We need a six-axis painting robot that builders of paint lines can fit into their booths. Their customers spray car bodies, cabs and machine covers with solvent paint. We expect to sell about 300 a year. It's a middle-priced product: cost counts, but a robot that stops a paint line costs our customers more than it saved them.

It stands on the floor, on four M20 anchors on an 800 mm circle. The applicator plate needs a tool flange to ISO 9409-1-50-4-M6. Payload is 15 kg, with its centre of mass up to 150 mm in front of the flange and 100 mm off its axis. From the turning axis it should reach at least 2.5 m to the wrist centre, at shoulder height. It should swing through at least 280°, tilt the tool 110° either way, and roll both the wrist and the tool 300° either way. Strokes are fast, so the three big axes need 120°/s each and the wrist axes 300°/s. It should repeat a path within 0.5 mm. Customers run their own paint hoses along the arm, in a bundle up to 35 mm thick, and want a place on the arm for their colour valves.

The air round it can hold solvent vapour (Zone 1), and overspray gets everywhere. It must be safe there, reach IP65 and be easy to wipe down. Booths run from 10 to 40 °C. There's 400 V three-phase, of which we may draw 6 kW, and clean dry air at 4 bar. The cabinet stands outside the booth and is a separate job. The robot has to go in through a 1.2 m door and weigh no more than 500 kg, because many booth floors are raised. Routine service must be possible without taking the arm off.

---

## What the booth asks of the arm

Two demands pull against each other. A reach of 2.5 m with 15 kg at the end calls for light arms. Solvent vapour calls for closed, protected electrics, which are heavy. So I keep the motors well back, and put nothing electrical in front of the elbow housing.

The shoulder stands 360 mm ahead of the turning axis. The lower arm is 1,000 mm long, and the wrist centre lies 1,500 mm ahead of the elbow and 170 above it, or 1,510 in a straight line. The elbow opens to 152°, so full reach is 360 + √(1,000² + 1,510² + 2 × 1,000 × 1,510 × cos 21.5°) ≈ 2,827 mm.

## Where the weight goes

| Choice | Alternative | Why it loses |
|---|---|---|
| Elbow driven from the shoulder by a crank and rod | Motor and reducer at the elbow | 39 kg more at 1 m adds 380 Nm. The shoulder also carries the forearm's moment: about 2,000 Nm in all, against 1,300 rated |
| Wrist motors above the elbow, three shafts inside one another | Motors in the wrist | 8 kg more at 1.5 m, a protected room at the tip, and cables that must survive ±300° of roll |
| Ordinary servos in rooms purged with air | Flameproof motors | Every motor, encoder and board needs its own heavy housing; the castings are closed anyway |
| Hollow reducer under the turret | Solid reducer | The cables would have to wind round it through the whole swing |

The two shoulder drives face each other across the lower arm. Over their hoods the robot is 2 × (225 + 1.6 + 293) = 1,039 mm wide.

## What each axis holds, and what it gives

The three main motors give 9.5 Nm each. I count on 80 per cent efficiency.

| Axis | Needed at the worst place | Rated |
|---|---|---|
| A1 turn | no gravity, only acceleration | 9.5 × 128 × 0.8 = 970 Nm; peak 2,900 |
| A2 shoulder | about 970 Nm, arm level (estimate) | 9.5 × 171 × 0.8 = 1,300 Nm |
| A3 elbow | payload 15 × 9.81 × 1.79 m = 263 Nm; under 700 with forearm and wrist (estimate) | 1,300 Nm |
| A4 roll | 15 × 9.81 × 0.288 m = 42 Nm, plus a few for the tilting parts | 82 Nm |
| A5 tilt | 42 Nm, plus a few for the tilting parts | 51 Nm |
| A6 tool | 15 × 9.81 × 0.1 m = 15 Nm | 33 Nm |

At full reach I estimate 480 kg m² about A1. Its peak torque then gives 6 rad/s², and full speed in 0.4 s, or 0.5 s under the power limit below. This is to be tested.

A2 needs 140/6 × 171 = 3,990 rpm for 140°/s, and its motor allows 4,000. There is no speed left over.

The motors add up to 10.9 kW, and we may draw 6. So the cabinet must hold its six drives to 5.5 kW together. It is to do so by planning the stroke slower, not by cutting torque, so the tool stays on its path. The other 0.5 kW is for the controls and the brakes, which take 3.45 A × 24 V = 83 W.

I count on 85 per cent from the mains to the motors' shafts, so 5,500 × 0.85 × 0.8 = 3,740 W reach the arm. A1 then has its peak torque up to 3,740 / 2,900 = 1.29 rad/s, after 0.21 s. The rest takes ½ × 480 × (2.44² − 1.29²) / 3,740 = 0.28 s, which makes 0.49 s in all. Lifting the whole arm at 120°/s takes at most (970 + 700) × 2.09 = 3,490 W, so that speed is kept. But only 250 W are then left to speed the arm up, so a lift from level gets there later than without the limit. The most it can reach is 3,740 / 1,670 = 2.24 rad/s, or 128°/s. A stroke that lifts and turns at once has to share, and starts later still.

## A rod that pushes and pulls

Crank and housing tail are both 170 mm long. At the ends of the elbow's travel, 28° and 152°, the rod's lever shrinks to 170 × sin 28° = 80 mm. One of the rod's eyes then stands 3 mm off a rubber pad on the arm's back, which is what limits the travel. A3's peak torque is held to 1,950 Nm, so the rod carries at most 1,950 / 0.080 = 24 kN.

A steel tube of 55 × 3 mm has 490 mm² of section, so it bears 50 MPa. Euler's buckling load is about 340 kN, so it would yield first. But the force reverses, and the fatigue life of the rod's weld seams and of the crank pin has still to be worked out before release.

Play here is magnified: at the ends of travel, 0.01 mm along the rod becomes 0.01 × 1,500 / 80 = 0.19 mm at the wrist. The upper joint therefore has pressed caps that clamp the bearing's inner ring. The elbow itself turns on two tapered roller bearings with their load centres 94 mm apart, preloaded by a spacer faced to measure.

## Turning the tool from above the elbow

Steel tubes of 45, 30 and 15 mm run inside one another through the forearm. Two motors drive the outer and middle tubes by 1:1 belts; the third drives the inner one through a jaw coupling. The outer tube turns A4's strain-wave reducer of 80:1 directly. The other two reach theirs, of 50:1 each, by mitre gears and belts in the wrist.

A4 at 360°/s turns its tube at 4,800 rpm. Bearings in rubber rings tie the tubes together near mid-span, which puts whirling at an estimated 6,000 rpm.

## Motors in solvent vapour

There are two purged rooms: base, turret and hoods (180 L), and belt case with elbow housing (22 L). The outlets' flow switches close at 200 and 40 L/min. Five minutes of proven flow gives at least 200 × 5 / 180 = 5.6 changes of air before the drives get power. Only intrinsically safe circuits are live before that. A brass bush with a 0.15 mm gap closes the forearm round the spinning outer shaft.

## Cables that twist and bend

The main harness rises on A1's axis, through a pipe bored 80 mm. It twists 160° each way over 500 mm. The arm's harness runs in sealed flexible conduit past shoulder and elbow. Five guide rings, bored 40 mm, carry the customer's hoses on the far side, and the elbow housing has a tapped pad for valves.

## Castings, tubes and sheet

At 300 a year, sand patterns pay and dies do not. Castings get 1.2° of draft and 2 or 3 mm of stock on most machined faces.

| Pieces | Material | Process |
|---|---|---|
| Base, turntable, turret, hoods, lower arm, elbow housing, belt case, wrist housing, tilting body | aluminium A356, T6 | sand-cast, machined |
| Crank | ductile iron | sand-cast, machined |
| Forearm | A356 cone, 6061-T6 tube and flange | cast, sawn, turned; welded |
| Rod | steel S355 | sawn tube, turned and milled eyes; welded |
| Drive tubes and their ends | steel S355 | sawn, turned; welded, ground |
| Pins, elbow caps, most wrist shafts | 42CrMo4 | turned, ground |
| Gears | 16MnCr5 | turned, toothed, case-hardened |
| Motor plates, lantern, wrist belt covers | 6061-T6 | milled |
| Turret covers, core caps | stainless 304 | laser-cut |
| Stop dog and bracket | S355 | milled, zinc-plated |
| Gaskets | NBR; foam under the turret covers | die-cut |
| Tool flange | stainless 420 | turned |

The lower arm has 8 mm walls and parts along a crease in its sides, so the draft is part of its shape. Motors, reducers, bearings, seals, belts and connectors are bought.

## Putting it together, and getting back in

The base stands on an open stand while the turret is lowered on and bolted from below. The shoulder reducers are pushed in from outside, and then crank and arm are lowered between them. Forearm, wrist and belt case are built on the bench, and then bolted to the elbow housing.

In service, the motor belts are reached through a lid, and grease goes in through plugs. The encoder board has a spare socket, so a new battery is plugged in before the old one comes out. Four M16 eye bolts lift the whole robot.

## Check against the brief

| Target | Verdict |
|---|---|
| 15 kg at the given offsets | drives met, A5 closest; turret not met yet, its corner is too weak; castings to be load-tested after that change |
| Reach 2.5 m | met: 2,827 mm |
| Swing 280° | met: 320° |
| Tilt ±110°, rolls ±300° | met: ±125°, ±350° |
| 120 and 300°/s | met, each axis alone: 140, but 128 where A2 lifts the outstretched arm from level; 360, 350 and 540°/s |
| Repeat within 0.5 mm | to be tested |
| Hoses of 35 mm, valve place | met: 40 mm rings, tapped pad |
| Zone 1, IP65 | to be tested and certified |
| Easy to wipe down | to be tested; links are closed, but rod and conduit lie outside |
| 10 to 40 °C | to be tested. The shrunk seal track keeps 0.15 − 356 × 0.000011 × 10 = 0.11 mm of grip at 10 °C |
| 400 V, 6 kW | not met until the cabinet has its limit: 5.5 kW for the drives together and 0.5 kW for brakes and controls. A1 alone then reaches full speed in 0.49 s instead of 0.40 |
| Air at 4 bar | met: by design the nozzles pass 165 + 2 × 55 = 275 L/min into the large room, whose switch needs 200, and 55 into the small one, which needs 40 |
| Floor circle and tool flange | met: four 22 mm holes on 800 mm; four M6 on 50 mm round a 31.5 mm bore |
| 1.2 m door | met: 1,039 mm |
| 500 kg | 425 kg estimated, without the turret's thicker corner; to be weighed |
| Service with the arm on | met for grease, battery and wrist belts; changing a motor belt or the arm's harness in place is to be tested |
| No stopped paint line | not shown: the lives of reducers, bearings, belts and harness have to be worked out |
| Middle price | not costed: castings, bought parts and assembly need prices at 300 a year |

These weak spots stay open:
- At the ends of travel the arm's harness bends on an estimated radius of 41 to 43 mm, where I would like 90. It is a wear part. Its break would stop the line, so the hoses at shoulder and elbow need wider loops that keep to 90 mm; their length, and the room they take beside arm and rod, have to be worked out.
- A full-speed hit on A1's stop bends the bracket, which is then renewed. Whether buffer and bracket can take the arm's ½ × 480 × 2.44² ≈ 1,430 J must be calculated first, and the bracket thickened if they can't.
- Crank and rod swing in the open, so the booth needs interlocked doors. The booth builders have yet to confirm them.
- At peak torque the turret's worst corner bears an estimated 146 MPa, which is high for cast aluminium. The first castings must prove it. Under load that returns with every stroke, A356 endures only about 60 MPa, so the corner first needs thicker walls and a larger radius, sized by a new stress calculation; that adds weight, and the crank must still clear it in the well.

Still open, and not yet in the model that follows:
- Turret corner and harness loops: both hold up its release. So do two calculations: the fatigue life of the rod's seams and the crank pin, and the hit on A1's stop.
- The 6 kW limit: it belongs to the cabinet and doesn't hold up the model, but no robot may be delivered without it. How much later a stroke starts that lifts, alone or while it turns, has still to be worked out.

design.py (build123d, millimetres) builds the pieces and their assembly, and ends with product, the parts list, where each made piece names the folder of its shop programs. Its other words: bodies: what moves as one, the first standing still; joins: how the copies of a body hold; joints: a tree, each at 0 in the pose drawn; loops: pins that close a linkage; couples: gears, screws, belts and cables; cables: drawn only; order: each copy with the way it comes from, and how far; show: about six seconds of the product at work; stands: false if it is held, hung or bolted down; mounted: what a wall, door or bench holds; yearly: how many are made in a year; spec: the ratings, loads, sizes and flows of such a product; drives: what moves each axis; tools: tool points with their payload; harnesses: wires and cables with their ends, holds and runs, cut to length; tolerances: datums, sizes and fits that matter, by piece. Part 1 of 5:

FILE: design.py
"""Six-axis painting robot with a parallel link, closed cast links and a shaft-driven in-line wrist."""

import math
from collections import namedtuple
from functools import cache

from build123d import *


# Holes in the face that looks toward side ("+z") at that level. kind: plain, reamed, blind (tapped) or through (tapped).
Holes = namedtuple("Holes", "side level spots d depth kind", defaults=["plain"])
# A bore with a lead-in chamfer at its mouth.
Seat = namedtuple("Seat", "side level d depth at lead", defaults=[(0, 0), 0.8])
# A turned piece along z: steps (diameter, up to z) outside and inside, both from start.
Turned = namedtuple("Turned", "start outside inside chamfer", defaults=[(), 0.5])
# A drop-shaped outline about the shoulder axis.
Drop = namedtuple("Drop", "r back down corner")
Motor = namedtuple("Motor", "flange pilot circle screw shaft reach length lip")
Mitre = namedtuple("Mitre", "teeth face bore hub back")
Wave = namedtuple("Wave", "d case out input bore cam threads spots end_threads seal")


def ring(count, d, first=0, at=(0, 0)):
    turns = [math.radians(first + 360 * k / count) for k in range(count)]
    return tuple((at[0] + d / 2 * math.cos(t), at[1] + d / 2 * math.sin(t)) for t in turns)


def grid(us, vs):
    return tuple((u, v) for u in us for v in vs)


def polar(r, angle, at=(0, 0)):
    return ring(1, 2 * r, angle, at)[0]


# ---- Shop standards
DRAFT = math.tan(math.radians(1.2))
STOCK = 3  # machining stock on castings
GRIND_STOCK, SEAT_STOCK = 0.3, 0.2  # in hardened bores, and on ground shafts
BREAK = 0.5  # chamfer on gear blanks
PILOT_PLAY, RING_GRIP = 0.06, 0.02  # of spigots, and of bearings' outer rings (N7)
DOWEL_SLOT, DOWEL_PLAY = 2, 0.02  # the second dowel of a pair enters a slot that is so much longer and wider
PITCH = {3: 0.5, 4: 0.7, 5: 0.8, 6: 1, 8: 1.25, 10: 1.5, 12: 1.75, 14: 1.5, 16: 2, 25: 1.5, 32: 1.5}
PORT, OUTLET, OUTLET_L = 14, 25, 40  # M14 x 1.5 for air fittings and grease plugs, M25 x 1.5 for outlets and the purge socket
CLEAR = {3: 3.4, 4: 4.5, 5: 5.5, 6: 6.6, 8: 9, 10: 11, 12: 13.5, 16: 17.5}
KEYS = {12: (4, 1.8), 14: (5, 2.3), 19: (6, 2.8), 28: (8, 3.3)}  # DIN 6885: width, and depth in the hub
CAP_HEADS = {3: (5.5, 2.5), 4: (7, 3), 5: (8.5, 4), 6: (10, 5), 8: (13, 6), 10: (16, 8), 12: (18, 10), 16: (24, 14)}  # ISO 4762
BUTTON_HEADS = {3: (5.7, 2), 5: (9.5, 3), 6: (10.5, 4), 10: (17.5, 6)}  # ISO 7380
GASKET, GASKET_GAP = 2, 1.6
THIN_GASKET, THIN_GASKET_GAP = 1, 0.8
FOAM, FOAM_GAP, FOAM_W = 3, 2, 12  # in a rebate, under a cover that seats on metal
SHEET, COVER_SHEET, PLATE, THICK_PLATE = 2, 3, 4, 8

# ---- Axes and pose
TURRET_Z = 355
SHOULDER = (360, 345)  # from the middle of the turret's underside
LOWER_ARM = 1000
CRANK = 170
FOREARM_RISE = 170
FOREARM = 1500  # elbow to wrist centre
FLANGE_REACH = 120
BASE_TURN, LEAN, FOREARM_PITCH, BEND = 45, 36, 12, 120
A1_RANGE = (-274, 46)
LEAN_RANGE = (-52, 118)  # forward from upright
FOLD_RANGE = (28, 152)  # between lower arm and forearm
BEND_LIMIT, ROLL_LIMIT = 125, 350

# ---- Bought drives
MAIN_MOTOR = Motor(130, 110, 145, 8, 28, 60, 232, 14)
BELT_MOTOR = Motor(80, 70, 90, 6, 19, 40, 170, 8)
FLANGE_MOTOR = Motor(60, 50, 70, 5, 14, 30, 150, 8)
SOCKET_RISE = 14
A1_UNIT_RATIO, SHOULDER_RATIO, ROLL_RATIO, BEND_RATIO, FLANGE_RATIO = 34.86, 171, 80, 50, 50
# Hollow cycloidal reducer, size RV-200C, from its carrier's face
A1_CARRIER_D, A1_PILOT_D, A1_FLANGE, A1_HEIGHT, A1_HUB_TOP = 260, 300, (37, 67), 100, 110
A1_CARRIER = Turned(0, ((A1_CARRIER_D - PILOT_PLAY, 8), (A1_CARRIER_D, A1_HEIGHT)), ((100, 52), (144, 66), (130, A1_HEIGHT)))
A1_CASE = Turned(12, ((A1_PILOT_D, A1_FLANGE[0]), (347, A1_FLANGE[1]), (A1_PILOT_D - PILOT_PLAY, A1_HEIGHT)), ((A1_CARRIER_D + 0.1, A1_HEIGHT),))
A1_CENTRE = Turned(52.1, ((143.9, 65.9), (129.9, A1_HUB_TOP), (104, A1_HUB_TOP + 6)), ((97, A1_HUB_TOP + 6),))
A1_CARRIER_THREADS = Holes("-z", 0, ring(9, 188), 16, 32, "blind")
CARRIER_WASHER = (17, 30, 3)  # ISO 7089
A1_CASE_SPOTS = ring(12, 324, 15)
A1_CENTRE_THREADS = Holes("+z", A1_HUB_TOP, ring(6, 117), 6, 14, "blind")
# Cycloidal reducer, size RV-160E, from the robot's middle plane
HUB_Y, UNIT_SEAT_Y, UNIT_BACK_Y, UNIT_PILOT_D, UNIT_D, CARRIER_D, HUB_PILOT_D = 100, 130, 175, 240, 280, 210, 60
UNIT_CARRIER = Turned(HUB_Y - 6, ((HUB_PILOT_D - PILOT_PLAY, HUB_Y), (CARRIER_D, UNIT_BACK_Y)), ((0, 112), (42.1, UNIT_BACK_Y)))
UNIT_CASE = Turned(UNIT_SEAT_Y - 8, ((UNIT_PILOT_D - PILOT_PLAY, UNIT_SEAT_Y), (UNIT_D, UNIT_BACK_Y), (UNIT_PILOT_D - PILOT_PLAY, UNIT_BACK_Y + 5)),
                   ((CARRIER_D + 0.1, UNIT_BACK_Y + 5),))
UNIT_SPOTS, HUB_SPOTS, HUB_BOLT_Y = ring(12, 260, 15), ring(6, 160), 155
INPUT_GEAR = Turned(8, ((42, 85),), ((MAIN_MOTOR.shaft, MAIN_MOTOR.reach), (9, 74), (15, 85)))  # from the motor's flange
# Hollow strain-wave units, from their output face: size SHG-25 for A4 and A5, and size SHG-20 for A6
WAVE_CAM, WAVE_END = (-33.9, -22), -59
WAVE_CASE_CIRCLE, WAVE_CASE_FIRST = 101, 22.5
WRIST_WAVE = Wave(110, (-43, -27), 75, 38, 29, 61, Holes("+z", 0, ring(8, 62, 22.5), 5, 10, "blind"), ring(8, WAVE_CASE_CIRCLE, WAVE_CASE_FIRST),
                  Holes("-z", WAVE_END, ring(6, 33.5, 30), 3, 6, "blind"), (75, 90, 8))
FLANGE_WAVE = Wave(90, (-44, -22), 60, 30, 21, 49, Holes("+z", 0, ring(8, 48, 22.5), 4, 10, "blind"), ring(8, 81, 22.5),
                   Holes("-z", WAVE_END, ring(6, 25.5, 30), 3, 6, "blind"), (60, 72, 8))
# Bearings, seals and shims: bore, outside, width
BEARINGS = {"32008": (40, 68, 19), "2205": (25, 52, 23), "16010": (50, 80, 10), "6909": (45, 68, 12), "6807": (35, 47, 7), "6805": (25, 37, 7),
            "6804": (20, 32, 7), "6706": (30, 37, 4), "6702": (15, 21, 4), "6001": (12, 28, 8), "63001": (12, 28, 12)}
CUP_W, CUP_RACE = 14.5, (56, 63)  # ISO 355, 32008 X: the cone is as wide as the bearing, the cup narrower
TURRET_SEAL, PIPE_SEAL, CHEEK_SEAL = (370, 410, 15), (90, 110, 12), (CARRIER_D, UNIT_PILOT_D, 15)  # DIN 3760
ELBOW_SEAL, TRUNNION_SEAL, INPUT_SEAL, CROSS_SEAL, CORE_SEAL = (50, 68, 8), (50, 62, 7), (20, 28, 4), (16, 24, 4), (10, 14, 3)
MESH_SHIM, CORE_SHIM = (20, 28, 0.5), (10, 16, 0.5)  # DIN 988
CIRCLIPS = {80: (83.5, 2.5), 68: (71, 2.5), 52: (55, 2), 28: (29.4, 1.2)}  # DIN 472: groove, thickness
SHAFT_CLIPS = {12: (11.5, 1), 10: (9.6, 1)}  # DIN 471

# ---- Base
BASE_FLATS, BASE_H, BASE_WALL, BASE_CORNER = 680, 205, 12, 20
RING_D, RING_TOP, RING_WALL = 656, 275, 18
FOOT_CIRCLE, FOOT_W, FOOT_H = 800, 96, 32
WELL_D, WELL_WALL, DECK = 392, 18, (168, 188)
BASE_MOUTH_D, BASE_RIM, BASE_RIB = 580, 24, 10
BASE_FACE, BASE_PLATE, BASE_WINDOW, BASE_WINDOW_Z = 338.5, (250, 150), (204, 104), 110
REST_FACE = 342.5  # flats on which the base lies while its windows are faced
BASE_PLATE_SPOTS = grid((-114, -38, 38, 114), (-64, 64))
STOP_ANGLE, STOP_FACE, STOP_W = 257, 330, 140
ZERO_SPOT = polar(343, 292.5)
ZERO_BOSS_D, ZERO_BOSS_H = 40, 23
ANCHOR_HOLES = Holes("-z", 0, ring(4, FOOT_CIRCLE, 45), 22, FOOT_H)
ANCHOR_FACES = Holes("+z", FOOT_H, ANCHOR_HOLES.spots, 44, 2)
BOTTOM_RECESS = Seat("-z", 0, 632, 10)
BOTTOM_THREADS = Holes("-z", BOTTOM_RECESS.depth, ring(12, 604, 15), 6, BASE_RIM - BOTTOM_RECESS.depth, "through")
DECK_FACE = Seat("-z", DECK[0] - STOCK, 220, STOCK, lead=0)
DECK_HOLES = Holes("+z", DECK[1], ring(9, 188, -BASE_TURN), CLEAR[16], DECK[1] - DECK[0])
BASE_SEATS = (Seat("+z", RING_TOP, TURRET_SEAL[1], TURRET_SEAL[2]), Seat("+z", DECK[1] + 4, A1_CARRIER_D, 4), Seat("+z", DECK[1], 90, DECK[1] - DECK[0]))
ZERO_FACE = Seat("+z", BASE_H, 22, 1, ZERO_SPOT, 0)
ZERO_HOLE = Holes("+z", BASE_H - 1, (ZERO_SPOT,), 16, ZERO_BOSS_H - 1, "reamed")
BASE_PLATE_THREADS = [Holes(side, level, tuple((u, v + BASE_WINDOW_Z) for u, v in BASE_PLATE_SPOTS), 6, 14, "through") for side, level in (("-x", -BASE_FACE), ("+y", BASE_FACE))]
STOP_THREADS = Holes("+x", STOP_FACE, grid((-54, -18, 18, 54), (243,)), 12, 27, "through")  # seen along the stop's radius
STOP_PLATE, STOP_Z, STOP_LOW, STOP_LUG, STOP_LUG_X, STOP_LUG_Z = 16, (215, 335), 290, 22, 279, 281
STOP_DOWELS = [Holes(side, STOP_FACE, grid((-36, 36), (228,)), 12, depth, "reamed") for side, depth in (("+x", STOP_THREADS.depth), ("-x", STOP_PLATE))]
STOP_DOWEL_ZONE = 0.02  # both dowels bear the blow, so neither has a slot: one jig places the holes in base and bracket
BUFFER_D, BUFFER_L, OVERRUN = 50, 40, 3  # A1's buffers and A2's front one stand so many degrees beyond the ranges
BUFFER_THREAD = Holes("-y", -STOP_W / 2, ((304, 307),), 10, STOP_LUG, "through")
DOG_X, DOG_W, DOG_H = -304, 42, 72
DOG_TENON, DOG_TENON_H, DOG_BOSS_H = (DOG_X - DOG_W / 2, DOG_X + DOG_W / 2, -25, 35), 10, 46
DOG_SPOTS = grid((DOG_X,), (-12, 22))
DOG_HOLES = (Holes("-z", -DOG_H, DOG_SPOTS, CLEAR[16], DOG_H + DOG_TENON_H), Holes("-z", -DOG_H, DOG_SPOTS, 26, 17))
ZERO_POST = Turned(-21, ((15.95, 0), (20, 85), (10, 100)))
CABLE_PIPE, PIPE_LEAD = Turned(-20, ((90.09, 0), (95, 150), (90, 178)), ((80, 178),)), (3, 8)  # with a cone that leads the seal's lip on
# Han 48 B bulkhead housing: cut-out, flange and screws
SOCKET_CUTOUT, SOCKET_FLANGE, SOCKET_X, SOCKET_H = (120, 82), (165, 90), 18, 32
SOCKET_THREADS = Holes("+z", THICK_PLATE, grid((SOCKET_X - 74, SOCKET_X + 74), (-35, 35)), 6, THICK_PLATE, "through")
LOCK_THREADS, LOCK_EAR = Holes("+z", SOCKET_H - 12, grid((-74, 74), (0,)), 6, 15, "blind"), (16, 12)  # draw the hood onto its seal
AIR_THREADS = Holes("+z", THICK_PLATE, grid((-86,), (-36, -7, 28)), PORT, THICK_PLATE, "through")
HOOD_H, HOSE_D = 80, 75
# A1's grease leaves the floor of the well through a hose to a plugged outlet
DRAIN_THREAD = Holes("-z", DECK[0] - STOCK + 2, ((160, -60),), PORT, 25, "through")
DRAIN_OUTLET_THREAD, PURGE_SOCKET_THREAD = (Holes("+x", REST_FACE, ((y, 60),), OUTLET, 17, "through") for y in (-60, 60))
DRAIN_HOSE, FITTING_H, BULKHEAD_L, BULKHEAD_H = (10, 8), 22, 24, 18
PURGE_PLUG, PURGE_CABLE_D = Turned(7, ((26, 50), (20, 70)), ((23, BULKHEAD_H), (0, 70))), 10  # M23

# ---- Turntable, from its top face
TABLE_D, TABLE_SKIRT, TABLE_PLATE, TABLE_WALL = 556, 75, 20, 12
TABLE_HUB = TURRET_Z - DECK[1] - A1_FLANGE[1]
TABLE_TRACK = 24  # height of the seal's track, which reaches 4 and 5 beyond the seal's faces
TRACK_BORE, TRACK_LEAD = 356, (5.5, 10)  # a hardened ring, with the lead-in of DIN 3760 below the track
TRACK_GRIP, PILOT_EASE = 0.15, 0.03  # the ring is shrunk on and stays tight on the cold hub; the pilot is bored larger for its squeeze
GEAR_MODULE, WHEEL_TEETH, PINION_TEETH, GEAR_BACKLASH = 2, 110, 30, 0.1
A1_MOTOR_AT = (-GEAR_MODULE * (WHEEL_TEETH + PINION_TEETH) / 2, 0)
WHEEL = Turned(0, ((GEAR_MODULE * (WHEEL_TEETH + 2), 24),), ((104, 24),))
PINION_TEETH_Z = (30, 60)
PINION = Turned(10, ((48, PINION_TEETH_Z[0]), (GEAR_MODULE * (PINION_TEETH + 2), PINION_TEETH_Z[1])), ((MAIN_MOTOR.shaft, PINION_TEETH_Z[1]),))
PINION_THREAD = Holes("+x", 24, ((0, 19),), 6, 7, "through")
TABLE_SPOTS = grid((-238,), (-55, 55)) + grid((-195,), (-145, 145)) + grid((195,), (-145, 145)) + grid((238,), (-55, 55))
TABLE_SEATS = (Seat("+z", 0, PIPE_SEAL[1], PIPE_SEAL[2]), Seat("+z", -PIPE_SEAL[2], 100, TABLE_PLATE - PIPE_SEAL[2], lead=0),
               Seat("+z", 0, MAIN_MOTOR.pilot, 6, A1_MOTOR_AT), Seat("+z", -6, 72, 58, A1_MOTOR_AT))
TABLE_PILOT = Seat("-z", -TABLE_HUB, A1_PILOT_D + PILOT_EASE, 34)
TABLE_HOLES = Holes("+z", 0, TABLE_SPOTS, CLEAR[12], TABLE_PLATE)
TABLE_FACES = Holes("-z", -TABLE_PLATE, TABLE_SPOTS, 24, 1)
TABLE_DOWELS = Holes("+z", 0, ((-250, 0), (250, 0)), 10, TABLE_PLATE, "reamed")
TABLE_CASE_THREADS = Holes("-z", -TABLE_HUB, A1_CASE_SPOTS, 12, 24, "blind")
TABLE_MOTOR_THREADS = Holes("+z", 0, ring(4, MAIN_MOTOR.circle, 45, A1_MOTOR_AT), 8, 13, "blind")
TABLE_BRACKET_THREADS = Holes("+z", 0, grid((-35, 35), (92,)), 6, 12, "blind")
TABLE_GREASE_PORTS = Holes("+z", 0, ((72, 35), (-30, -85)), PORT, TABLE_PLATE, "through")

# ---- Turret, from the middle of its underside
TURRET_REAR, TURRET_HALF, TURRET_H, TURRET_WALL, TURRET_FLOOR = -345, 176, 420, 12, 22
CHEEK_Y, CHEEK_LAND, SLOT_HALF = 225, 18, 105
DROP_NORMALS = (125, -42)  # of the two slopes
CHEEK, CHEEK_WINDOW = Drop(197, 204, 346, 20), Drop(166, 173, 305, 20)
SLOT_START, SLOT_SLOPE, SLOT_LOW = -100, 42, 70
SLOT_COVE, ROOF_COVE = 70, 20  # the cheeks blend into the well's floor, and the box's sides into its roof
ROD_RELIEF_D, ROD_RELIEF_LEAN = 60, -58  # a flute in the well's upper edge clears the rod while A2's rear buffer gives
UNIT_BOSS_D = 290
FLOOR_WINDOW = (-215, 90, -112, 112)
SIDE_WINDOW, SIDE_COVER, SIDE_FACE_END = (-302, 96, 54, 377), (TURRET_REAR - 3, 136, 2, 418), 139
REAR_WINDOW, REAR_COVER, WINDOW_CORNER = (-129, 129, 54, 377), (-174, 174, 2, 418), 25
SIDE_THREADS = Holes("-y", -TURRET_HALF, grid((-322, -176, -30, 116), (34, 397)) + grid((-322, 116), (215,)), 6, TURRET_WALL + ROOF_COVE / 4, "through")
REAR_THREADS = Holes("-x", TURRET_REAR, grid((-55, 55), (34, 397)) + grid((-150, 150), (215,)), 6, TURRET_WALL, "through")
KNOB_THREADS = Holes("-x", TURRET_REAR, grid((-150, 150), (58, 372)), 8, TURRET_WALL, "through")
TURRET_THREADS = Holes("-z", 0, TABLE_SPOTS, 12, TURRET_FLOOR, "through")
TURRET_DOWEL, TURRET_DOWEL_SLOT = Holes("-z", 0, TABLE_DOWELS.spots[:1], 10, TURRET_FLOOR, "reamed"), Holes("-z", 0, TABLE_DOWELS.spots[1:], 10, 16)
DOG_THREADS = Holes("-z", DOG_TENON_H + 0.5, DOG_SPOTS, 16, DOG_BOSS_H - DOG_TENON_H - 0.5, "through")
UNIT_SEAT = Seat("-y", -UNIT_SEAT_Y, UNIT_PILOT_D, UNIT_SEAT_Y - SLOT_HALF, SHOULDER)
UNIT_THREADS = Holes("-y", -UNIT_SEAT_Y, tuple((SHOULDER[0] + u, SHOULDER[1] + v) for u, v in UNIT_SPOTS), 12, UNIT_SEAT.depth, "through")
# A2's stops: a buffer block on each of two lugs cast on the well's near wall; along the arm, across it, and off the wall
BLOCK_X, BLOCK, BLOCK_FOOT, STOP_LUG_BACK = (150, 130), (64, 40, 36), 8, 40
REAR_OVERRUN = 1  # the rear block stands closer to the range, which leaves it 5 degrees of stroke before the rod nears the turret
# With A1 at 10 degrees a gauge on the zero post enters the turret; for A2 and A3 a pin goes through the upright arm and through the crank
TURRET_ZERO = Holes("-z", 0, (polar(math.hypot(*ZERO_SPOT), -32.5),), 10, 12, "reamed")
ZERO_CIRCLE, ZERO_TURN, ZERO_PIN = 130, 36, 12
CHEEK_ZEROS = [Holes(side, s * UNIT_SEAT_Y, (polar(ZERO_CIRCLE, a, SHOULDER),), ZERO_PIN, UNIT_SEAT.depth, "reamed") for side, s, a in (("-y", -1, 90 - ZERO_TURN), ("+y", 1, 180))]
TURRET_EARTH_THREADS = Holes("+z", TURRET_FLOOR, grid((-20, 30, 70), (-138,)), 6, TURRET_FLOOR, "through")
MANIFOLD_THREAD = Holes("+z", TURRET_FLOOR, ((125, 0),), 6, TURRET_FLOOR, "through")
AIR_BLOCK, MANIFOLD_SIDES = 20, ("+z", "-y", "+y", "+x")  # manifold and nozzles
PLUG_AT, BREATHER_AT = (-165, 70), (-260, 24)
TOP_SEATS = (Seat("+z", TURRET_H + 4, 84, 4, PLUG_AT, 0), Seat("+z", TURRET_H + 4, 38, 4, BREATHER_AT, 0), Seat("+z", TURRET_H, 60, TURRET_WALL, PLUG_AT))
BREATHER_THREAD = Holes("+z", TURRET_H, (BREATHER_AT,), OUTLET, TURRET_WALL, "through")
# Four threads for M16 eye bolts (DIN 580) lie round the folded robot's centre of mass and above it; the slings hang from a spreader
LIFT_THREADS = [Holes("+z", z, grid((x,), (-y, y)), 16, 28, "blind") for x, y, z in ((-270, 146, TURRET_H - 1), (SHOULDER[0], 185, SHOULDER[1] + CHEEK.r - 1))]
LIFT_BOSS, LIFT_FACE_D = (40, 44), 38
SLOT_GLAND = (215, -46)
GLAND_THREAD = Holes("+z", 0, ((0, 0),), 32, 12, "through")

# ---- Motor plates and hoods
MOTOR_PLATE_D, MOTOR_PLATE = 292, 25
MOTOR_PLATE_SEATS = (Seat("-z", 0, UNIT_PILOT_D, 7), Seat("-z", 7, MAIN_MOTOR.pilot, MOTOR_PLATE - 7))
MOTOR_PLATE_HOLES = Holes("-z", 0, UNIT_SPOTS, CLEAR[12], MOTOR_PLATE)
MOTOR_PLATE_THREADS = Holes("+z", MOTOR_PLATE, ring(4, MAIN_MOTOR.circle, 45), 8, MOTOR_PLATE - 7, "through")
MOTOR_GREASE_PORTS = Holes("+z", MOTOR_PLATE, ring(2, 184, 90), PORT, MOTOR_PLATE - 7, "through")
NOZZLE_THREAD = Holes("+z", MOTOR_PLATE, ((100, 0),), 6, 10, "blind")
MOTOR_TURN = 240  # the sockets point into the hood's tail
HOOD_RIM, HOOD_ROOT, HOOD_END = Drop(196, 203, 343, 20), Drop(175, 182, 322, 16), Drop(97, 135, 256, 16)
HOOD_FLANGE, HOOD_DEPTH, HOOD_WALL, HOOD_EDGE = 10, 293, 6, 11
HOOD_SPOTS = tuple(polar(186, a) for a in (-42, 14, 70, 125)) + grid((-193,), (80, -55, -190, -325)) + ((-70, -333), (44, -229))
HOOD_FACES = Holes("+z", HOOD_FLANGE, HOOD_SPOTS, 13, 1.5)  # spot faces under the screws' heads
HOOD_THREADS = Holes("-y", -CHEEK_Y, tuple((SHOULDER[0] + u, SHOULDER[1] + v) for u, v in HOOD_SPOTS), 6, 12, "blind")

# ---- Lower arm: x from the shoulder to the elbow, z to the rear
ARM_CREASE, ARM_BACK, ARM_WALL, ARM_SIDE_SLOPE = -12, 44, 8, math.tan(math.radians(6))
FLARE_SKEW, ARM_FAR_SLOPE = 33, 0.24  # the flare at the root runs aslant across the near side, while the far side widens evenly
ARM_ROWS = ((0, -97, -64, 100, 6), (75, -97, -60, 100, 6), (135, -97, 26, 100, 6), (150, -97, 28, 100, 6), (212, -97, 43, 100, 14, FLARE_SKEW),
            (257, -72, 54, 100, 16, FLARE_SKEW), (330, -71, 71, 100, 16), (840, -64, 64, 98, 16), (890, -59, 59, 90, 16), (940, -53, 53, 70, 12),
            (1070, -53, 53, 68, 6))  # x, near side, far side, front, corner, skew
ARM_FRONT, ARM_HOLLOW = ARM_ROWS[0][3], slice(3, -1)
ARM_RIB, ARM_RIB_Z = ((30, -68), (140, -68), (140, 20), (130, 20)), (-46, 16)  # from the hub up to the box; it buries the hub's upper thread
ARM_HUB_D, HUB_INNER_Y, ARM_TIP_D, ARM_TIP_FLAT = 222, 63, 116, 945
ARM_TIP_Y, ARM_BOSS_D = (-46, 76), 110  # a boss on the far side sets the elbow's bearings apart
HUB_PILOT = Seat("-y", -HUB_Y, HUB_PILOT_D, 7)
ARM_THREADS = Holes("-y", -HUB_Y, HUB_SPOTS, 16, 44, "blind")
ARM_ZERO = Holes("-y", -97, (polar(ZERO_CIRCLE, -ZERO_TURN),), ZERO_PIN, 86, "reamed")  # comes out on the root's ramp, clear of its inside corner
# Two tapered roller bearings stand back to back on shoulders of the casting, their load centres 94 apart
ELBOW_SEAT_DEPTH = ELBOW_SEAL[2] + 2 + BEARINGS["32008"][2]
ELBOW_SEATS = [Seat(side, y, BEARINGS["32008"][1] - 2 * RING_GRIP, ELBOW_SEAT_DEPTH, (LOWER_ARM, 0)) for side, y in zip(("-y", "+y"), ARM_TIP_Y)]
CUP_Y = (ARM_TIP_Y[0] + ELBOW_SEAT_DEPTH, ARM_TIP_Y[1] - ELBOW_SEAT_DEPTH)
ELBOW_PASSAGE = Seat("-y", CUP_Y[0], 60, CUP_Y[1] - CUP_Y[0], (LOWER_ARM, 0), 0)
CORE_SPOTS, CORE_HOLE_D, CORE_CAP_D, CORE_CAP_Y = grid((430, 740), (ARM_CREASE,)), 50, 88, 73
CORE_CAP_SPOTS = ring(4, 70)
CORE_CAP_THREADS = Holes("+y", CORE_CAP_Y, tuple((x + u, z + v) for x, z in CORE_SPOTS for u, v in CORE_CAP_SPOTS), 5, 21, "through")
CLAMP_Y, CLAMP_W, CLAMP_FOOT, CLAMP_D = 76, 20, 10, 48
CLAMP_THREADS = Holes("-y", -CLAMP_Y, grid((300, 600), (24,)), 6, 12, "blind")
ARM_EARTH_THREAD = Holes("-y", -CLAMP_Y, ((CLAMP_THREADS.spots[0][0], -4),), 6, 12, "blind")
CONDUIT_AT, CONDUIT_D, CONDUIT_WALL, CONDUIT_X = (-62, 82), 32, 1.5, (255, 650)  # it ends early, so that the elbow's hose has the length to bend
CLAMP_HOLE = Holes("-y", -CLAMP_Y - CLAMP_FOOT, ((0, 24),), CLEAR[6], CLAMP_FOOT)
CLAMP_GRUB = Holes("-y", CONDUIT_AT[0] - CLAMP_D / 2, ((0, CONDUIT_AT[1]),), 5, 9, "through")
BUNDLE_D, FLEX_D = 19, 26  # the flexible conduit at the shoulder and the elbow: bore and outside
CONDUIT_END = Turned(-25, ((42, 12), (34, 25)), ((CONDUIT_D, 0), (BUNDLE_D, 3), (FLEX_D, 25)))
EARTH_OUTLET = Holes("-x", -CONDUIT_D / 2, ((0, 105),), 9, 4)
# A3's stops: two pads let into the arm's back, where the rod's eyes come down
ROD_PAD, ROD_PAD_X, PAD_SLOT = (36, 38, 12), (152, LOWER_ARM - 152), (-21, 21, -44, 100)
# Rings on the far side lead the plant's paint and air hoses along the arm
GUIDE_D, GUIDE_BOSS_D = 40, 24
ARM_GUIDE_THREADS = Holes("+y", CORE_CAP_Y, grid((530, 830), (ARM_CREASE,)), 8, 13, "blind")

# ---- Crank and rod
CRANK_HUB_D, CRANK_ROOT_W, CRANK_BOSS_D, CRANK_BOSS_Y, CRANK_PLATE = 200, 170, (56, 68), 22, 36
CRANK_TIP_D, CRANK_FILLET = 92, 8  # the web's round end, and the blend at the foot of the boss
CRANK_THREADS = Holes("+y", HUB_Y, HUB_SPOTS, 16, CRANK_PLATE, "through")
CRANK_SEAT = Seat("-y", CRANK_BOSS_Y, 32, 52, (-CRANK, 0))
CRANK_ZERO = Holes("+y", HUB_Y, (polar(ZERO_CIRCLE, 165),), ZERO_PIN, CRANK_PLATE, "reamed")
ROD_BEARING_HALF = BEARINGS["2205"][2] / 2
CRANK_PIN = Turned(0.5 - ROD_BEARING_HALF, ((BEARINGS["2205"][0], ROD_BEARING_HALF), (31, 15), (40, CRANK_BOSS_Y), (32.05, CRANK_BOSS_Y + 50)))
CRANK_PIN_THREAD = Holes("-z", CRANK_PIN.start, ((0, 0),), 10, 18, "blind")
PIN_WASHER = Turned(0, ((31, 5),), ((10.5, 5),))
ROD_D, ROD_WALL, EYE_D, EYE_W, EYE_FLAT, EYE_NECK, EYE_SPIGOT = 55, 3, 66, 38, 62, 75, 12
ROD_VENT = Holes("+x", ROD_D / 2, ((0, 60),), 3, ROD_WALL + 1)  # lets the air out in welding
EYE_SEATS = (Seat("-y", -EYE_W / 2, BEARINGS["2205"][1] - RING_GRIP, EYE_W / 2 + ROD_BEARING_HALF),
             Seat("-y", ROD_BEARING_HALF, 46, EYE_W / 2 - ROD_BEARING_HALF, lead=0))

# ---- Elbow housing, from the elbow axis
ELBOW_X, ELBOW_PARTING, ELBOW_ENDS = (-218, 185), 160, (12, 20)
ELBOW_OUTSIDE = ((111, 74), (112, 114), (136, 114), (137, 152), (141, 155), (142, ELBOW_PARTING), (135, 164), (131, 325))  # half section, with a bead at the parting
ELBOW_FLOOR, ELBOW_LEDGE, TROUGH_HALF = 86, 123, 103
ELBOW_INSIDE = ((127, ELBOW_LEDGE), (123, 317))
ELBOW_EDGE = 18
EAR_D, EAR_ROOT, EAR_Y, EAR_FACE = 104, (-85, 105), (82, 107), 105
LUG_D, LUG_ROOT, LUG_Y, LUG_FACE = 66, (-221, -122), (21, 43), 41
TOE_BLEND, LUG_FILLET = 40, 8
# Inside, a rib stands over each lug, between two cross ribs that take the rod's pull to the side walls and the ears
FLOOR_RIB, CROSS_RIB_X = 20, (-204, -88)
EAR_SEAT, LUG_SEAT = Seat("-y", -EAR_FACE, ELBOW_SEAL[0], 2 * EAR_FACE), Seat("-y", -LUG_FACE, 32, 2 * LUG_FACE, (-CRANK, 0))
PIVOT_FACES = (Seat("-y", -EAR_FACE - 5, 80, 5, lead=0), Seat("-y", -LUG_FACE - 5, 52, 5, (-CRANK, 0), 0))
EAR_INNER_FACE, LUG_INNER_FACE, EAR_INNER_TOP = 84, 23, 34  # the near ear and the lugs are faced on their insides too
GAUGE_FLAT, GAUGE_FLAT_Y = (-30, 35, 54, 68), 108  # milled on the near ear, above the cap
# The caps' screws draw the near ear, its ring, both cones and the spacer together; the far cap slides in its ear. From the middle plane
CONE_FACE_Y = [abs(y) + BEARINGS["32008"][2] for y in CUP_Y]
ELBOW_PIN, ROD_PIN = Turned(-103, ((39.99, 102),)), Turned(-38.5, ((24.99, 38.5),))
ELBOW_CAP = Turned(EAR_INNER_FACE + 1, ((50.05, EAR_FACE), (76, EAR_FACE + 8)), ((40, 103), (0, EAR_FACE + 8)))
FAR_CAP = Turned(CONE_FACE_Y[1], ((49.99, EAR_FACE + 1), (76, EAR_FACE + 8)), ((40, 103), (0, EAR_FACE + 8)))
ELBOW_RING = Turned(CONE_FACE_Y[0], ((ELBOW_SEAL[0], 48), (62, EAR_INNER_FACE)), ((40.1, EAR_INNER_FACE),))
ELBOW_SPACER = Turned(CUP_Y[0], ((48, CUP_Y[1]),), ((40.2, CUP_Y[1]),))  # faced to measure, it sets the bearings' preload
# The rod's force reverses, so its pin is a close fit and its caps are pressed into the lugs, until they clamp the bearing's inner ring
ROD_CAP = Turned(ROD_BEARING_HALF, ((LUG_SEAT.d + 0.03, LUG_FACE + 0.1), (48, LUG_FACE + 4)), ((25, LUG_FACE - 2), (0, LUG_FACE + 4)))
# Two rings between the lugs and the upper eye leave it 0.2 a side, so the rod rolls 0.4 degrees at most on its bearings
ROD_GUIDE = Turned(EYE_W / 2 + 0.2, ((EYE_D - 2, LUG_INNER_FACE),), ((LUG_SEAT.d + 0.2, LUG_INNER_FACE),))
ELBOW_CAP_SPOTS, ROD_CAP_SPOTS = ring(2, 22, 90), ring(2, 13, 90)
ELBOW_WINDOW, ELBOW_COVER = (-102, 102, 137, 297), (-129, 129, 118, 323)
ELBOW_COVER_THREADS = Holes("-x", ELBOW_X[0], grid((-113, 0, 113), (127, 307)) + grid((-113, 113), (221,)), 6, ELBOW_ENDS[0], "through")
FITTING_THREADS = [Holes("+z", THICK_PLATE, ((0, 205), (-30, 168)), PORT, THICK_PLATE, "through"), Holes("+z", THICK_PLATE, ((30, 168),), OUTLET, THICK_PLATE, "through")]
ELBOW_PLUG_THREAD = Holes("-y", -133, ((130, 205),), 10, 10, "through")
ELBOW_PLUG_FACE = Holes("-y", -136, ELBOW_PLUG_THREAD.spots, 22, 3)
ELBOW_EARTH_THREAD = Holes("+z", ELBOW_FLOOR, ((-40, 0),), 6, 12, "through")
VALVE_PAD, VALVE_PAD_Y = (0, 140, 130, 215), 146  # on the far side, for the plant's colour valves
VALVE_THREADS = Holes("+y", VALVE_PAD_Y, grid((50, 125), (145, 200)), 8, 12, "blind")
ELBOW_GUIDE_THREAD = VALVE_THREADS._replace(spots=((15, 150),))
MOTOR_WINDOW = (-101, 101, 130, 300)
ELBOW_GLAND = (-46, -63)

# ---- Belt case and forearm: x along the forearm's axis, from above the elbow
CASE_X, CASE_WALL, CASE_FLOOR, CASE_OUTLINE, CASE_CORNERS = (ELBOW_X[1], 270), 9, 13, (-130, 130, -120, 150), (95, 22)
CASE_SPOTS = grid((-113, 113), (133,)) + grid((-116, 116), (48,)) + grid((-97, 97), (-74,))
CASE_DOWEL_SPOTS, CASE_COLUMN_D = grid((-116, 116), (-22,)), 24
CASE_THREADS = Holes("+x", ELBOW_X[1], tuple((u, v + FOREARM_RISE) for u, v in CASE_SPOTS), 10, ELBOW_ENDS[1], "through")
ELBOW_DOWEL, ELBOW_DOWEL_SLOT = (Holes("+x", ELBOW_X[1], ((u, v + FOREARM_RISE),), 8, 12, kind) for (u, v), kind in zip(CASE_DOWEL_SPOTS, ("reamed", "plain")))
CASE_HOLES = Holes("+x", CASE_X[1], CASE_SPOTS, 11.5, CASE_X[1] - CASE_X[0])
CASE_DOWELS = (Holes("-x", CASE_X[0], CASE_DOWEL_SPOTS, 8, 12, "reamed"), Holes("+x", CASE_X[1], CASE_DOWEL_SPOTS, 8, 12, "reamed"))
KEEPER_HOLES = Holes("-x", CASE_X[0], grid((-50, 50), (-104,)), CLEAR[8], CASE_X[1] - CASE_X[0])  # keep the case on the cone while the forearm is off
KEEPER_FACES = KEEPER_HOLES._replace(d=15, depth=9)
KEEPER_THREADS = Holes("-x", CASE_X[1], KEEPER_HOLES.spots, 8, 18, "blind")
# A hand hole over the belts
LID_Z, LID_AT, LID, LID_WINDOW = 148, (228, 0), (78, 196), (50, 156)
LID_SPOTS = grid((-32, 32), (-88, -30, 30, 88))
LID_THREADS = Holes("+z", LID_Z, tuple((LID_AT[0] + u, v) for u, v in LID_SPOTS), 5, 10, "blind")
# The purge air comes in ahead of the case's floor, and goes back through it to the motors
THROTTLE_THREAD = Holes("-x", CASE_X[0], ((-72, -20),), PORT, CASE_FLOOR, "through")
RETURN_HOLES = Holes("-x", CASE_X[0], ((72, -20), (0, 112)), 20, CASE_FLOOR)
CASE_PLUG_THREADS = Holes("-y", -129, grid((228,), (15, 85)), 10, 10, "through")
CASE_PLUG_FACES = Holes("-y", -133, CASE_PLUG_THREADS.spots, 22, 4)
BELT_PITCH, BELT_LENGTHS, BELT_W, BELT_BACK, BELT_LINE = 5, (400, 420), 9, 1.7, 0.57  # HTD 5M
GROOVE_W, GROOVE_DEPTH, PULLEY_W = 3.1, 2.1, 12
CASE_TEETH, WRIST_TEETH = 40, 30
CASE_CENTRES, WRIST_CENTRES = (BELT_LENGTHS[0] - BELT_PITCH * CASE_TEETH) / 2, 125
CASE_PULLEY_D, WRIST_PULLEY_D = (round(teeth * BELT_PITCH / math.pi - 2 * BELT_LINE, 1) for teeth in (CASE_TEETH, WRIST_TEETH))
BELT_ANGLES = (123, 57)
A4_MOTOR_AT, A5_MOTOR_AT = (polar(CASE_CENTRES, a) for a in BELT_ANGLES)
CASE_MOTORS = ((BELT_MOTOR, A4_MOTOR_AT), (BELT_MOTOR, A5_MOTOR_AT), (FLANGE_MOTOR, (0, 0)))
SLIDE_T, SLIDE_TRAVEL, SLIDE_EAR, SLIDE_SPOTS = 10, 6, (-20, -67), grid((-7, 26), (-53,))  # the belt motors slide to tension their belts
SLIDE_MOTOR_THREADS = Holes("+z", SLIDE_T, ring(4, BELT_MOTOR.circle, 45), BELT_MOTOR.screw, SLIDE_T, "through")
SLIDE_THREADS = Holes("-x", CASE_X[0], tuple((s * (A5_MOTOR_AT[0] + u), A5_MOTOR_AT[1] + v) for s in (-1, 1) for u, v in SLIDE_SPOTS), 8, CASE_FLOOR, "through")
PULLEY_WINDOWS = [Seat("-x", CASE_X[0], BELT_MOTOR.pilot + SLIDE_TRAVEL, CASE_FLOOR, at) for at in (A4_MOTOR_AT, A5_MOTOR_AT)]
FLANGE_MOTOR_SEAT = Seat("-x", CASE_X[0], FLANGE_MOTOR.pilot, CASE_FLOOR)
FLANGE_MOTOR_THREADS = Holes("-x", CASE_X[0], ring(4, FLANGE_MOTOR.circle, 45), FLANGE_MOTOR.screw, CASE_FLOOR, "through")
# A6's motor stands back on a lantern and drives through a backlash-free jaw coupling of size 14, so its shaft carries torque only
JAW_D, JAW_HUB, JAW_GAP, JAW_BORE, SPIDER_W = 30, 11, 13, 10.5, 10
JAW_THREAD, JAW_SCREW_SEAT = Holes("+y", -0.5, ((-10.5, JAW_HUB / 2),), 3, 8, "through"), 4
LANTERN = FLANGE_MOTOR.reach + JAW_GAP
LANTERN_SPIGOT = Seat("+z", LANTERN + 3, FLANGE_MOTOR.pilot - PILOT_PLAY, 3, lead=0.5)
LANTERN_SEATS = (Seat("-z", 0, FLANGE_MOTOR.pilot, 4), Seat("+z", LANTERN_SPIGOT.level, 40, LANTERN_SPIGOT.level, lead=0))
LANTERN_HOLES = Holes("+z", LANTERN, FLANGE_MOTOR_THREADS.spots, CLEAR[FLANGE_MOTOR.screw], LANTERN)
CONE_FLANGE_X, CONE_X, CONE_END, CONE_D, CONE_WALL, CONE_WEB = 300, 425, 448, (208, 134), 8, 16
CONE_HOLES = Holes("-x", CASE_X[1], CASE_SPOTS, CLEAR[10], CONE_FLANGE_X - CASE_X[1])
CONE_FACES = Holes("+x", CONE_FLANGE_X, CASE_SPOTS, 20, 2)
CONE_DOWEL, CONE_DOWEL_SLOT = (Holes("-x", CASE_X[1], (at,), 8, 12, kind) for at, kind in zip(CASE_DOWEL_SPOTS, ("reamed", "plain")))
# The outer shaft stands on two bearings in the cone, and the middle shaft on two in the outer one: they take both belts' pull. Their rear faces
SUPPORT_X, MIDDLE_BEARING_X = (276, 316), (222, 262)
SUPPORT_END, MIDDLE_BEARING_END = SUPPORT_X[1] + BEARINGS["16010"][2], MIDDLE_BEARING_X[1] + BEARINGS["6807"][2]
# A brass bush closes the cone round the outer shaft without touching it
GAP_X, GAP_TRACK, GAP, GAP_SEAT_D = (SUPPORT_END + 2, SUPPORT_END + 27), 49.9, 0.15, 60
FOREARM_SEAL = Turned(GAP_X[0], ((GAP_SEAT_D + 0.06, GAP_X[1]),), ((GAP_TRACK + 2 * GAP, GAP_X[1]),))
CONE_SEATS = (Seat("-x", CASE_X[1], BEARINGS["16010"][1] - RING_GRIP, SUPPORT_END - CASE_X[1]), Seat("-x", SUPPORT_END, 73, GAP_X[0] - SUPPORT_END, lead=0),
              Seat("-x", GAP_X[0], GAP_SEAT_D, GAP_X[1] - GAP_X[0]))
TUBE_D, TUBE_WALL, TUBE_X = 120, 8, (468, 1190)
BACKING_D, BACKING_L, FOREARM_BORE = TUBE_D - 2 * TUBE_WALL - 0.2, 15, 94  # the spigots under the tube's butt seams
# Single-bevel butt seams on a backing, ISO 9692-3: the step on which the tube butts keeps the root open, and melts into it. The filler is left off
ROOT_GAP, ROOT_STEP, BEVEL_ANGLE = 4, 1, 45
ROOT_D = TUBE_D - 2 * (TUBE_WALL - ROOT_STEP)
BEVEL_L = (TUBE_WALL - ROOT_STEP) * math.tan(math.radians(BEVEL_ANGLE))
CONE_GUIDE_THREAD = Holes("+y", CONE_D[1] / 2 + 0.5, ((440, 0),), 8, 11, "blind")
WRIST_JOINT_X, WRIST_SPOTS, WRIST_JOINT_D, WRIST_PILOT_D = 1285, ring(8, 144, 22.5), 158, 116
FOREARM_FLANGE = Turned(TUBE_X[1] - BACKING_L - WRIST_JOINT_X, ((TUBE_D, -34), (132, -14), (WRIST_JOINT_D, 0)), ((FOREARM_BORE, -24), (WRIST_PILOT_D, 0)))
WRIST_THREADS, WRIST_DOWEL = Holes("+z", 0, WRIST_SPOTS, 6, 14, "through"), Holes("+z", 0, ring(1, 144, 90), 5, 9, "reamed")
FLANGE_GUIDE_THREAD = Holes("+x", WRIST_JOINT_D / 2, ((0, -7),), 8, 13, "blind")
FOREARM_VENT = Holes("+x", TUBE_D / 2 - 2, ((0, -47),), PORT, 12, "through")
FOREARM_VENT_FACE = Holes("+x", TUBE_D / 2, FOREARM_VENT.spots, 22, 2)

# ---- Pulleys and the three shafts in the forearm
A5_BELT_X, A4_BELT_X, COUPLING_X, PULLEY_HUB_X = 201, 220, 196, 184
LONG_PULLEY, SHORT_PULLEY = (Turned(0, ((CASE_PULLEY_D, PULLEY_W), (68, 14), (40, end)), ((BELT_MOTOR.shaft, end),))
                             for end in (x + PULLEY_W - PULLEY_HUB_X for x in (A4_BELT_X, A5_BELT_X)))
LONG_PULLEY_THREAD, SHORT_PULLEY_THREAD = (Holes("+x", 20, ((0, size.inside[0][1] - 8),), 5, 8, "through") for size in (LONG_PULLEY, SHORT_PULLEY))
COUPLING = Turned(-JAW_HUB, ((FLANGE_MOTOR.shaft, 0), (28, 7), (25.01, 16), (24.5, 40)), ((0, 30), (15, 40)))
COUPLING_KEY, COUPLING_KEYSEAT = (8, 5), 4  # DIN 6885 A
MIDDLE_PULLEY = Turned(0, ((CASE_PULLEY_D, PULLEY_W), (68, 14), (38, MIDDLE_BEARING_X[0] - A5_BELT_X), (35.01, MIDDLE_BEARING_END + 1 - A5_BELT_X), (34.5, 86)),
                       ((37 - RING_GRIP, 9), (33, 11), (27, 74), (30, 86)))
OUTER_PULLEY = Turned(0, ((CASE_PULLEY_D, PULLEY_W), (68, 14), (56, SUPPORT_X[0] - A4_BELT_X), (50.01, SUPPORT_END + 1 - A4_BELT_X), (GAP_TRACK, GAP_X[1] + 1 - A4_BELT_X), (49.5, 146)),
                      ((47 - RING_GRIP, MIDDLE_BEARING_END - A4_BELT_X), (43, 51), (42, 134), (45, 146)))
SUPPORT_SPACER, SUPPORT_SLEEVE = (Turned(SUPPORT_X[0] + BEARINGS["16010"][2], ((d, SUPPORT_X[1]),), ((hole, SUPPORT_X[1]),)) for d, hole in ((56, 50.1), (79.9, 73)))
MIDDLE_SPACER = Turned(MIDDLE_BEARING_X[0] + BEARINGS["6807"][2], ((38.5, MIDDLE_BEARING_X[1]),), ((35.1, MIDDLE_BEARING_X[1]),), 0.3)
SHAFT_WALL, SHAFT_SKIM = 1.5, 0.06  # the tubes are straightened and ground true
SHAFTS = {"outer": (45, 354, 1228), "middle": (30, 275, 1218), "inner": (15, 226, 1190)}  # diameter, from, to
# Two bearings in rubber rings tie the tubes together at mid-span: as one they whirl at about 6000 rpm, and they run at 4800 at most.
STEADY_X, STEADY_SQUEEZE = 730, 0.5

STEADIES = {"inner": ("6702", "middle"), "middle": ("6706", "outer")}  # bearing, and the tube round it
# The hexagons slide in their sockets, and stop 3 short of their shoulders.
OUTER_HEX, MIDDLE_HEX, INNER_HEX, HEX_L, CORE_HEX_L, HEX_PLAY = 36, 17, 8, 20, 30, 0.06
OUTER_SOCKET = Turned(-12, ((49.5, 20),), ((SHAFTS["outer"][0], 0), (OUTER_HEX, 20)))
ROLL_HUB = Turned(-15, ((41.5, -2), (44, 6)), ((24, 0), (WRIST_WAVE.input + 0.02, 6)))  # from the end of A4's wave generator
ROLL_HUB_HOLES = Holes("-z", ROLL_HUB.start, WRIST_WAVE.end_threads.spots, CLEAR[3], -ROLL_HUB.start)
MIDDLE_SOCKET = Turned(-8, ((26.9, 0), (29.9, 12)), ((MIDDLE_HEX, 12),))
INNER_SOCKET = Turned(-8, ((11.9, 0), (14.9, 12)), ((INNER_HEX, 12),))

# ---- Wrist, from the wrist centre
ROLL_X = WRIST_JOINT_X - FOREARM - WRIST_WAVE.case[1]
APEX_X = -WRIST_CENTRES
CHAMBER_D, CROSS_D, NECK_D, HOUSING_FLANGE_D, HOUSING_FLANGE = 74, 66, 88, 130, 10
ADAPTER = Turned(-3, ((WRIST_PILOT_D - 0.1, 0), (WRIST_JOINT_D, 12), (HOUSING_FLANGE_D, 24)), ((WRIST_WAVE.d, 0), (79, 16), (WRIST_WAVE.seal[1], 24)))
ADAPTER_HOLES = (Holes("-z", 0, WRIST_SPOTS, CLEAR[6], 12), Holes("-z", 0, WRIST_WAVE.spots, 4, 11, "blind"), WRIST_DOWEL._replace(side="-z"))
ROLL_FLANGE = Turned(-2, ((HOUSING_FLANGE_D, 10), (CHAMBER_D - 0.04, 12), (39, 24.5)),
                     ((WRIST_WAVE.out, 0), (INPUT_SEAL[1], 10.5), (BEARINGS["6804"][1] - RING_GRIP, 24.5)))
HOUSING_X = ROLL_X + 10
HOUSING_SPOTS = tuple(polar(58, a) for a in (68, 90, 112, 248, 270, 292))
# Zero pins: A4's goes through the housing into the adapter, A5's through the near cheek into the tilting body,
# and A6's gauge spans from the top of the tilting body to the tool flange's pin hole.
ROLL_ZERO, BEND_ZERO, WRIST_PIN = (polar(58, 79),), ((59, 0),), 4
ADAPTER_ZERO = Holes("+z", ADAPTER.outside[-1][1], ROLL_ZERO, WRIST_PIN, 8, "reamed")
ROLL_FLANGE_HOLES = (Holes("+z", 12, WRIST_WAVE.threads.spots, CLEAR[5], 12), Holes("+z", 10, HOUSING_SPOTS, 6, 12, "through"), Holes("+z", 10, ROLL_ZERO, CLEAR[5], 12))
FORK_Y, FORK_R, FORK_BOSS_Y, FORK_BOSS_D = (54, 70), (52, 66), 45, 94
HOUSING_ZEROS = (Holes("-x", HOUSING_X, ROLL_ZERO, WRIST_PIN, HOUSING_FLANGE + 3, "reamed"), Holes("-y", -FORK_Y[1], BEND_ZERO, WRIST_PIN, 19, "reamed"))
HOUSING_PORTS = Holes("+z", NECK_D / 2 - 2, grid((APEX_X,), (-26, 26)), 6, 11, "through")  # to fill and to vent the gear chamber
HOUSING_HOLES = Holes("-x", HOUSING_X, HOUSING_SPOTS, CLEAR[6], HOUSING_FLANGE)
HOUSING_LAND, HOUSING_LAND_Z = (HOUSING_X + HOUSING_FLANGE, HOUSING_X + HOUSING_FLANGE + 12, -48, 48), 46  # milled under the screws' heads
CHAMBER_SEAT = Seat("-x", HOUSING_X, CHAMBER_D, APEX_X - HOUSING_X)
CROSS_SEAT = Seat("-y", -FORK_Y[1], CROSS_D, FORK_Y[1], (APEX_X, 0))
BEND_Y, TILT_HALF = 38, 40
BEND_SEAT_Y = BEND_Y - WRIST_WAVE.case[1]
BEND_SEATS = (Seat("+y", FORK_Y[1], WRIST_WAVE.d, FORK_Y[1] - BEND_SEAT_Y), Seat("+y", BEND_SEAT_Y, WRIST_WAVE.seal[1], 9), Seat("+y", BEND_SEAT_Y - 9, 78, 14, lead=0))
# A5's support bearing and its seal sit against shoulders in a sleeve, which two jacking threads draw off the trunnion
TRUNNION_SEAT, TRUNNION_SEAL_Y, TRUNNION_BEARING_Y = Seat("-y", -FORK_Y[1], 80, 27), 53, 63
SLEEVE_CLIP_Y = TRUNNION_BEARING_Y + BEARINGS["6909"][2]
TRUNNION_SLEEVE = Turned(51.5, ((TRUNNION_SEAT.d - PILOT_PLAY, FORK_Y[1]), (104, 75), (80, 80)),
                         ((56, TRUNNION_SEAL_Y), (TRUNNION_SEAL[1], TRUNNION_BEARING_Y), (BEARINGS["6909"][1] - RING_GRIP, 80)))
SLEEVE_THREADS = Holes("-y", -FORK_Y[1], ring(4, 93, 45), 4, 8, "blind")
SLEEVE_HOLES = (Holes("+z", 75, SLEEVE_THREADS.spots, CLEAR[4], 5), Holes("+z", 75, ring(2, 93, 90), 4, 5, "through"))
BEND_CASE_TURN = 5  # A5's reducer is turned in its seat so that the belt runs between its screws' heads
BEND_THREADS = Holes("+y", BEND_SEAT_Y, ring(8, WAVE_CASE_CIRCLE, WAVE_CASE_FIRST + BEND_CASE_TURN), 4, 13, "through")
CARTRIDGE_SPOTS = ring(4, 75, 45)
CARTRIDGE_THREADS = Holes("-y", -FORK_Y[1], tuple((APEX_X + u, v) for u, v in CARTRIDGE_SPOTS), 4, 9, "blind")
BELT_COVER_SPOTS = tuple(polar(47.5, a, (APEX_X, 0)) for a in (150, 210)) + grid((APEX_X * 0.75,), (-51.5, 51.5)) + tuple(polar(61, a) for a in (-96, -32, 32, 96))
BELT_COVER_THREADS = Holes("-y", -FORK_Y[1], BELT_COVER_SPOTS, 4, 11, "blind")
COVER_BRIM, COVER_H, COVER_HUMP_R, COVER_EDGE = 20, 37, 33, 6
COVER_ROOM_R, COVER_ROOM, COVER_BELT_R, COVER_BELT_ROOM = (43, 56), 16.5, 28, 33
MITRE_MODULE, MITRE_BACKLASH, MITRE_ROOT = 2.5, 0.12, 0.7
# The mitres are lapped in pairs, set by shims, and run in sealed baths of fluid gear grease (NLGI 00), at under 8 m/s.
LARGE_MITRE, SMALL_MITRE = Mitre(20, 7, 19.97, 30, 38), Mitre(12, 6, 9.97, 16, 24)
INPUT_BEARING_Z = LARGE_MITRE.back + MESH_SHIM[2]
CROSS_BEARINGS, PULLEY_Y = (46, 69), 83
CROSS_SHIMS = (CROSS_BEARINGS[0] - MESH_SHIM[2], CROSS_BEARINGS[1] + BEARINGS["6001"][2])
CROSS_BORES = ((CROSS_SEAL[1], CROSS_SHIMS[0]), (BEARINGS["6001"][1], 81))
CARTRIDGE = Turned(40.5, ((CROSS_D - 0.08, FORK_Y[1]), (84, 75), (38, 81)), CROSS_BORES)
CARTRIDGE_HOLES = Holes("+z", 75, CARTRIDGE_SPOTS, CLEAR[4], 5)
TRUNNION = Turned(34, ((57.97, TILT_HALF), (78, 46), (TRUNNION_SEAL[0], TRUNNION_BEARING_Y - 0.5), (44.99, 81)), CROSS_BORES)
TRUNNION_LEAD = (1.5, 2.5)  # leads the seal's lip on
TRUNNION_HOLES = Holes("+z", 46, ring(8, 68), CLEAR[4], 6)
CROSS_CLIP_Z = CROSS_SHIMS[1] + MESH_SHIM[2]
BEARING_SPACER = Turned(54, ((27.9, 69),), ((24, 69),))
PULLEY_SPACER = Turned(77, ((16, PULLEY_Y),), ((12.1, PULLEY_Y),))
BEND_CROSS_SHAFT = Turned(23, ((20, LARGE_MITRE.back), (23, 40), (CROSS_SEAL[0], 46), (12.01, 100)))
ROLL_CROSS_SHAFT = Turned(13, ((10, SMALL_MITRE.back), (CROSS_SEAL[0], 46), (12.01, 100)))
WRIST_PULLEY = Turned(0, ((WRIST_PULLEY_D, PULLEY_W), (52, 14)), ((12, 14),))
PULLEY_OUT = PULLEY_Y + WRIST_PULLEY.outside[-1][1]
PULLEY_KEY, KEYSEAT_FLOOR = (10, 4), 3.5  # DIN 6885 A
BEND_PULLEY = Turned(0, ((WRIST_PULLEY_D, PULLEY_W), (52, 17)), ((WRIST_WAVE.input, 14), (24, 17)))
BEND_PULLEY_HOLES = Holes("+z", 17, WRIST_WAVE.end_threads.spots, CLEAR[3], 3)
# An idler on an eccentric post presses on the back of each wrist belt, and takes up 3.4 of its length in half a turn.
IDLER_AT, IDLER_THROW, IDLER_HEX, IDLER_HEX_H = (55, 4.6), 1.5, 17, 12
IDLER_POST = Turned(FORK_Y[1], ((22, FORK_Y[1] + IDLER_HEX_H), (16, 84), (12, 95.7)))
IDLER_HOLE = Holes("-z", FORK_Y[1], ((IDLER_THROW, 0),), CLEAR[6], 26)
IDLER_THREADS = [Holes(side, s * FORK_Y[1], ((APEX_X + IDLER_AT[0] + IDLER_THROW, -s * IDLER_AT[1]),), 6, 10, "blind") for side, s in (("+y", 1), ("-y", -1))]
IDLER_WASHER, SLIDE_WASHER = (6.4, 18, 1.6), (8.4, 16, 1.6)  # ISO 7093, ISO 7089
BUSH, FRONT_BUSH = Turned(0, ((16, 1.5), (13.03, 11.5)), ((10.04, 11.5),)), Turned(0, ((18, 2), (14.03, 16)), ((10.04, 16),))  # ISO 2795
CORE_SEAL_Z = 45  # its back, behind the front bush, which so runs in the bath
HOLLOW_SHAFT = Turned(SMALL_MITRE.back + CORE_SHIM[2] + FRONT_BUSH.outside[0][1], ((20.01, 62), (19.3, 162)), ((CORE_SEAL[1], CORE_SEAL_Z), (11.5, 150), (13, 162)))
REAR_BUSH_Z = HOLLOW_SHAFT.outside[-1][1] + BUSH.outside[0][1]
CORE_CLIP_Z = REAR_BUSH_Z + CORE_SHIM[2] + 0.05
CORE_SHAFT = Turned(13, ((10, SMALL_MITRE.back), (9.95, 200)))
TILT_D, TILT_NECK_D, TILT_FLANGE_D, TILT_FLANGE_X = 90, 66, 100, (52, 64)  # the flange's rim is milled, and passes the fork's cheeks by 3.6
TOOL_FLANGE_H = 14
A6_X = FLANGE_REACH - TOOL_FLANGE_H
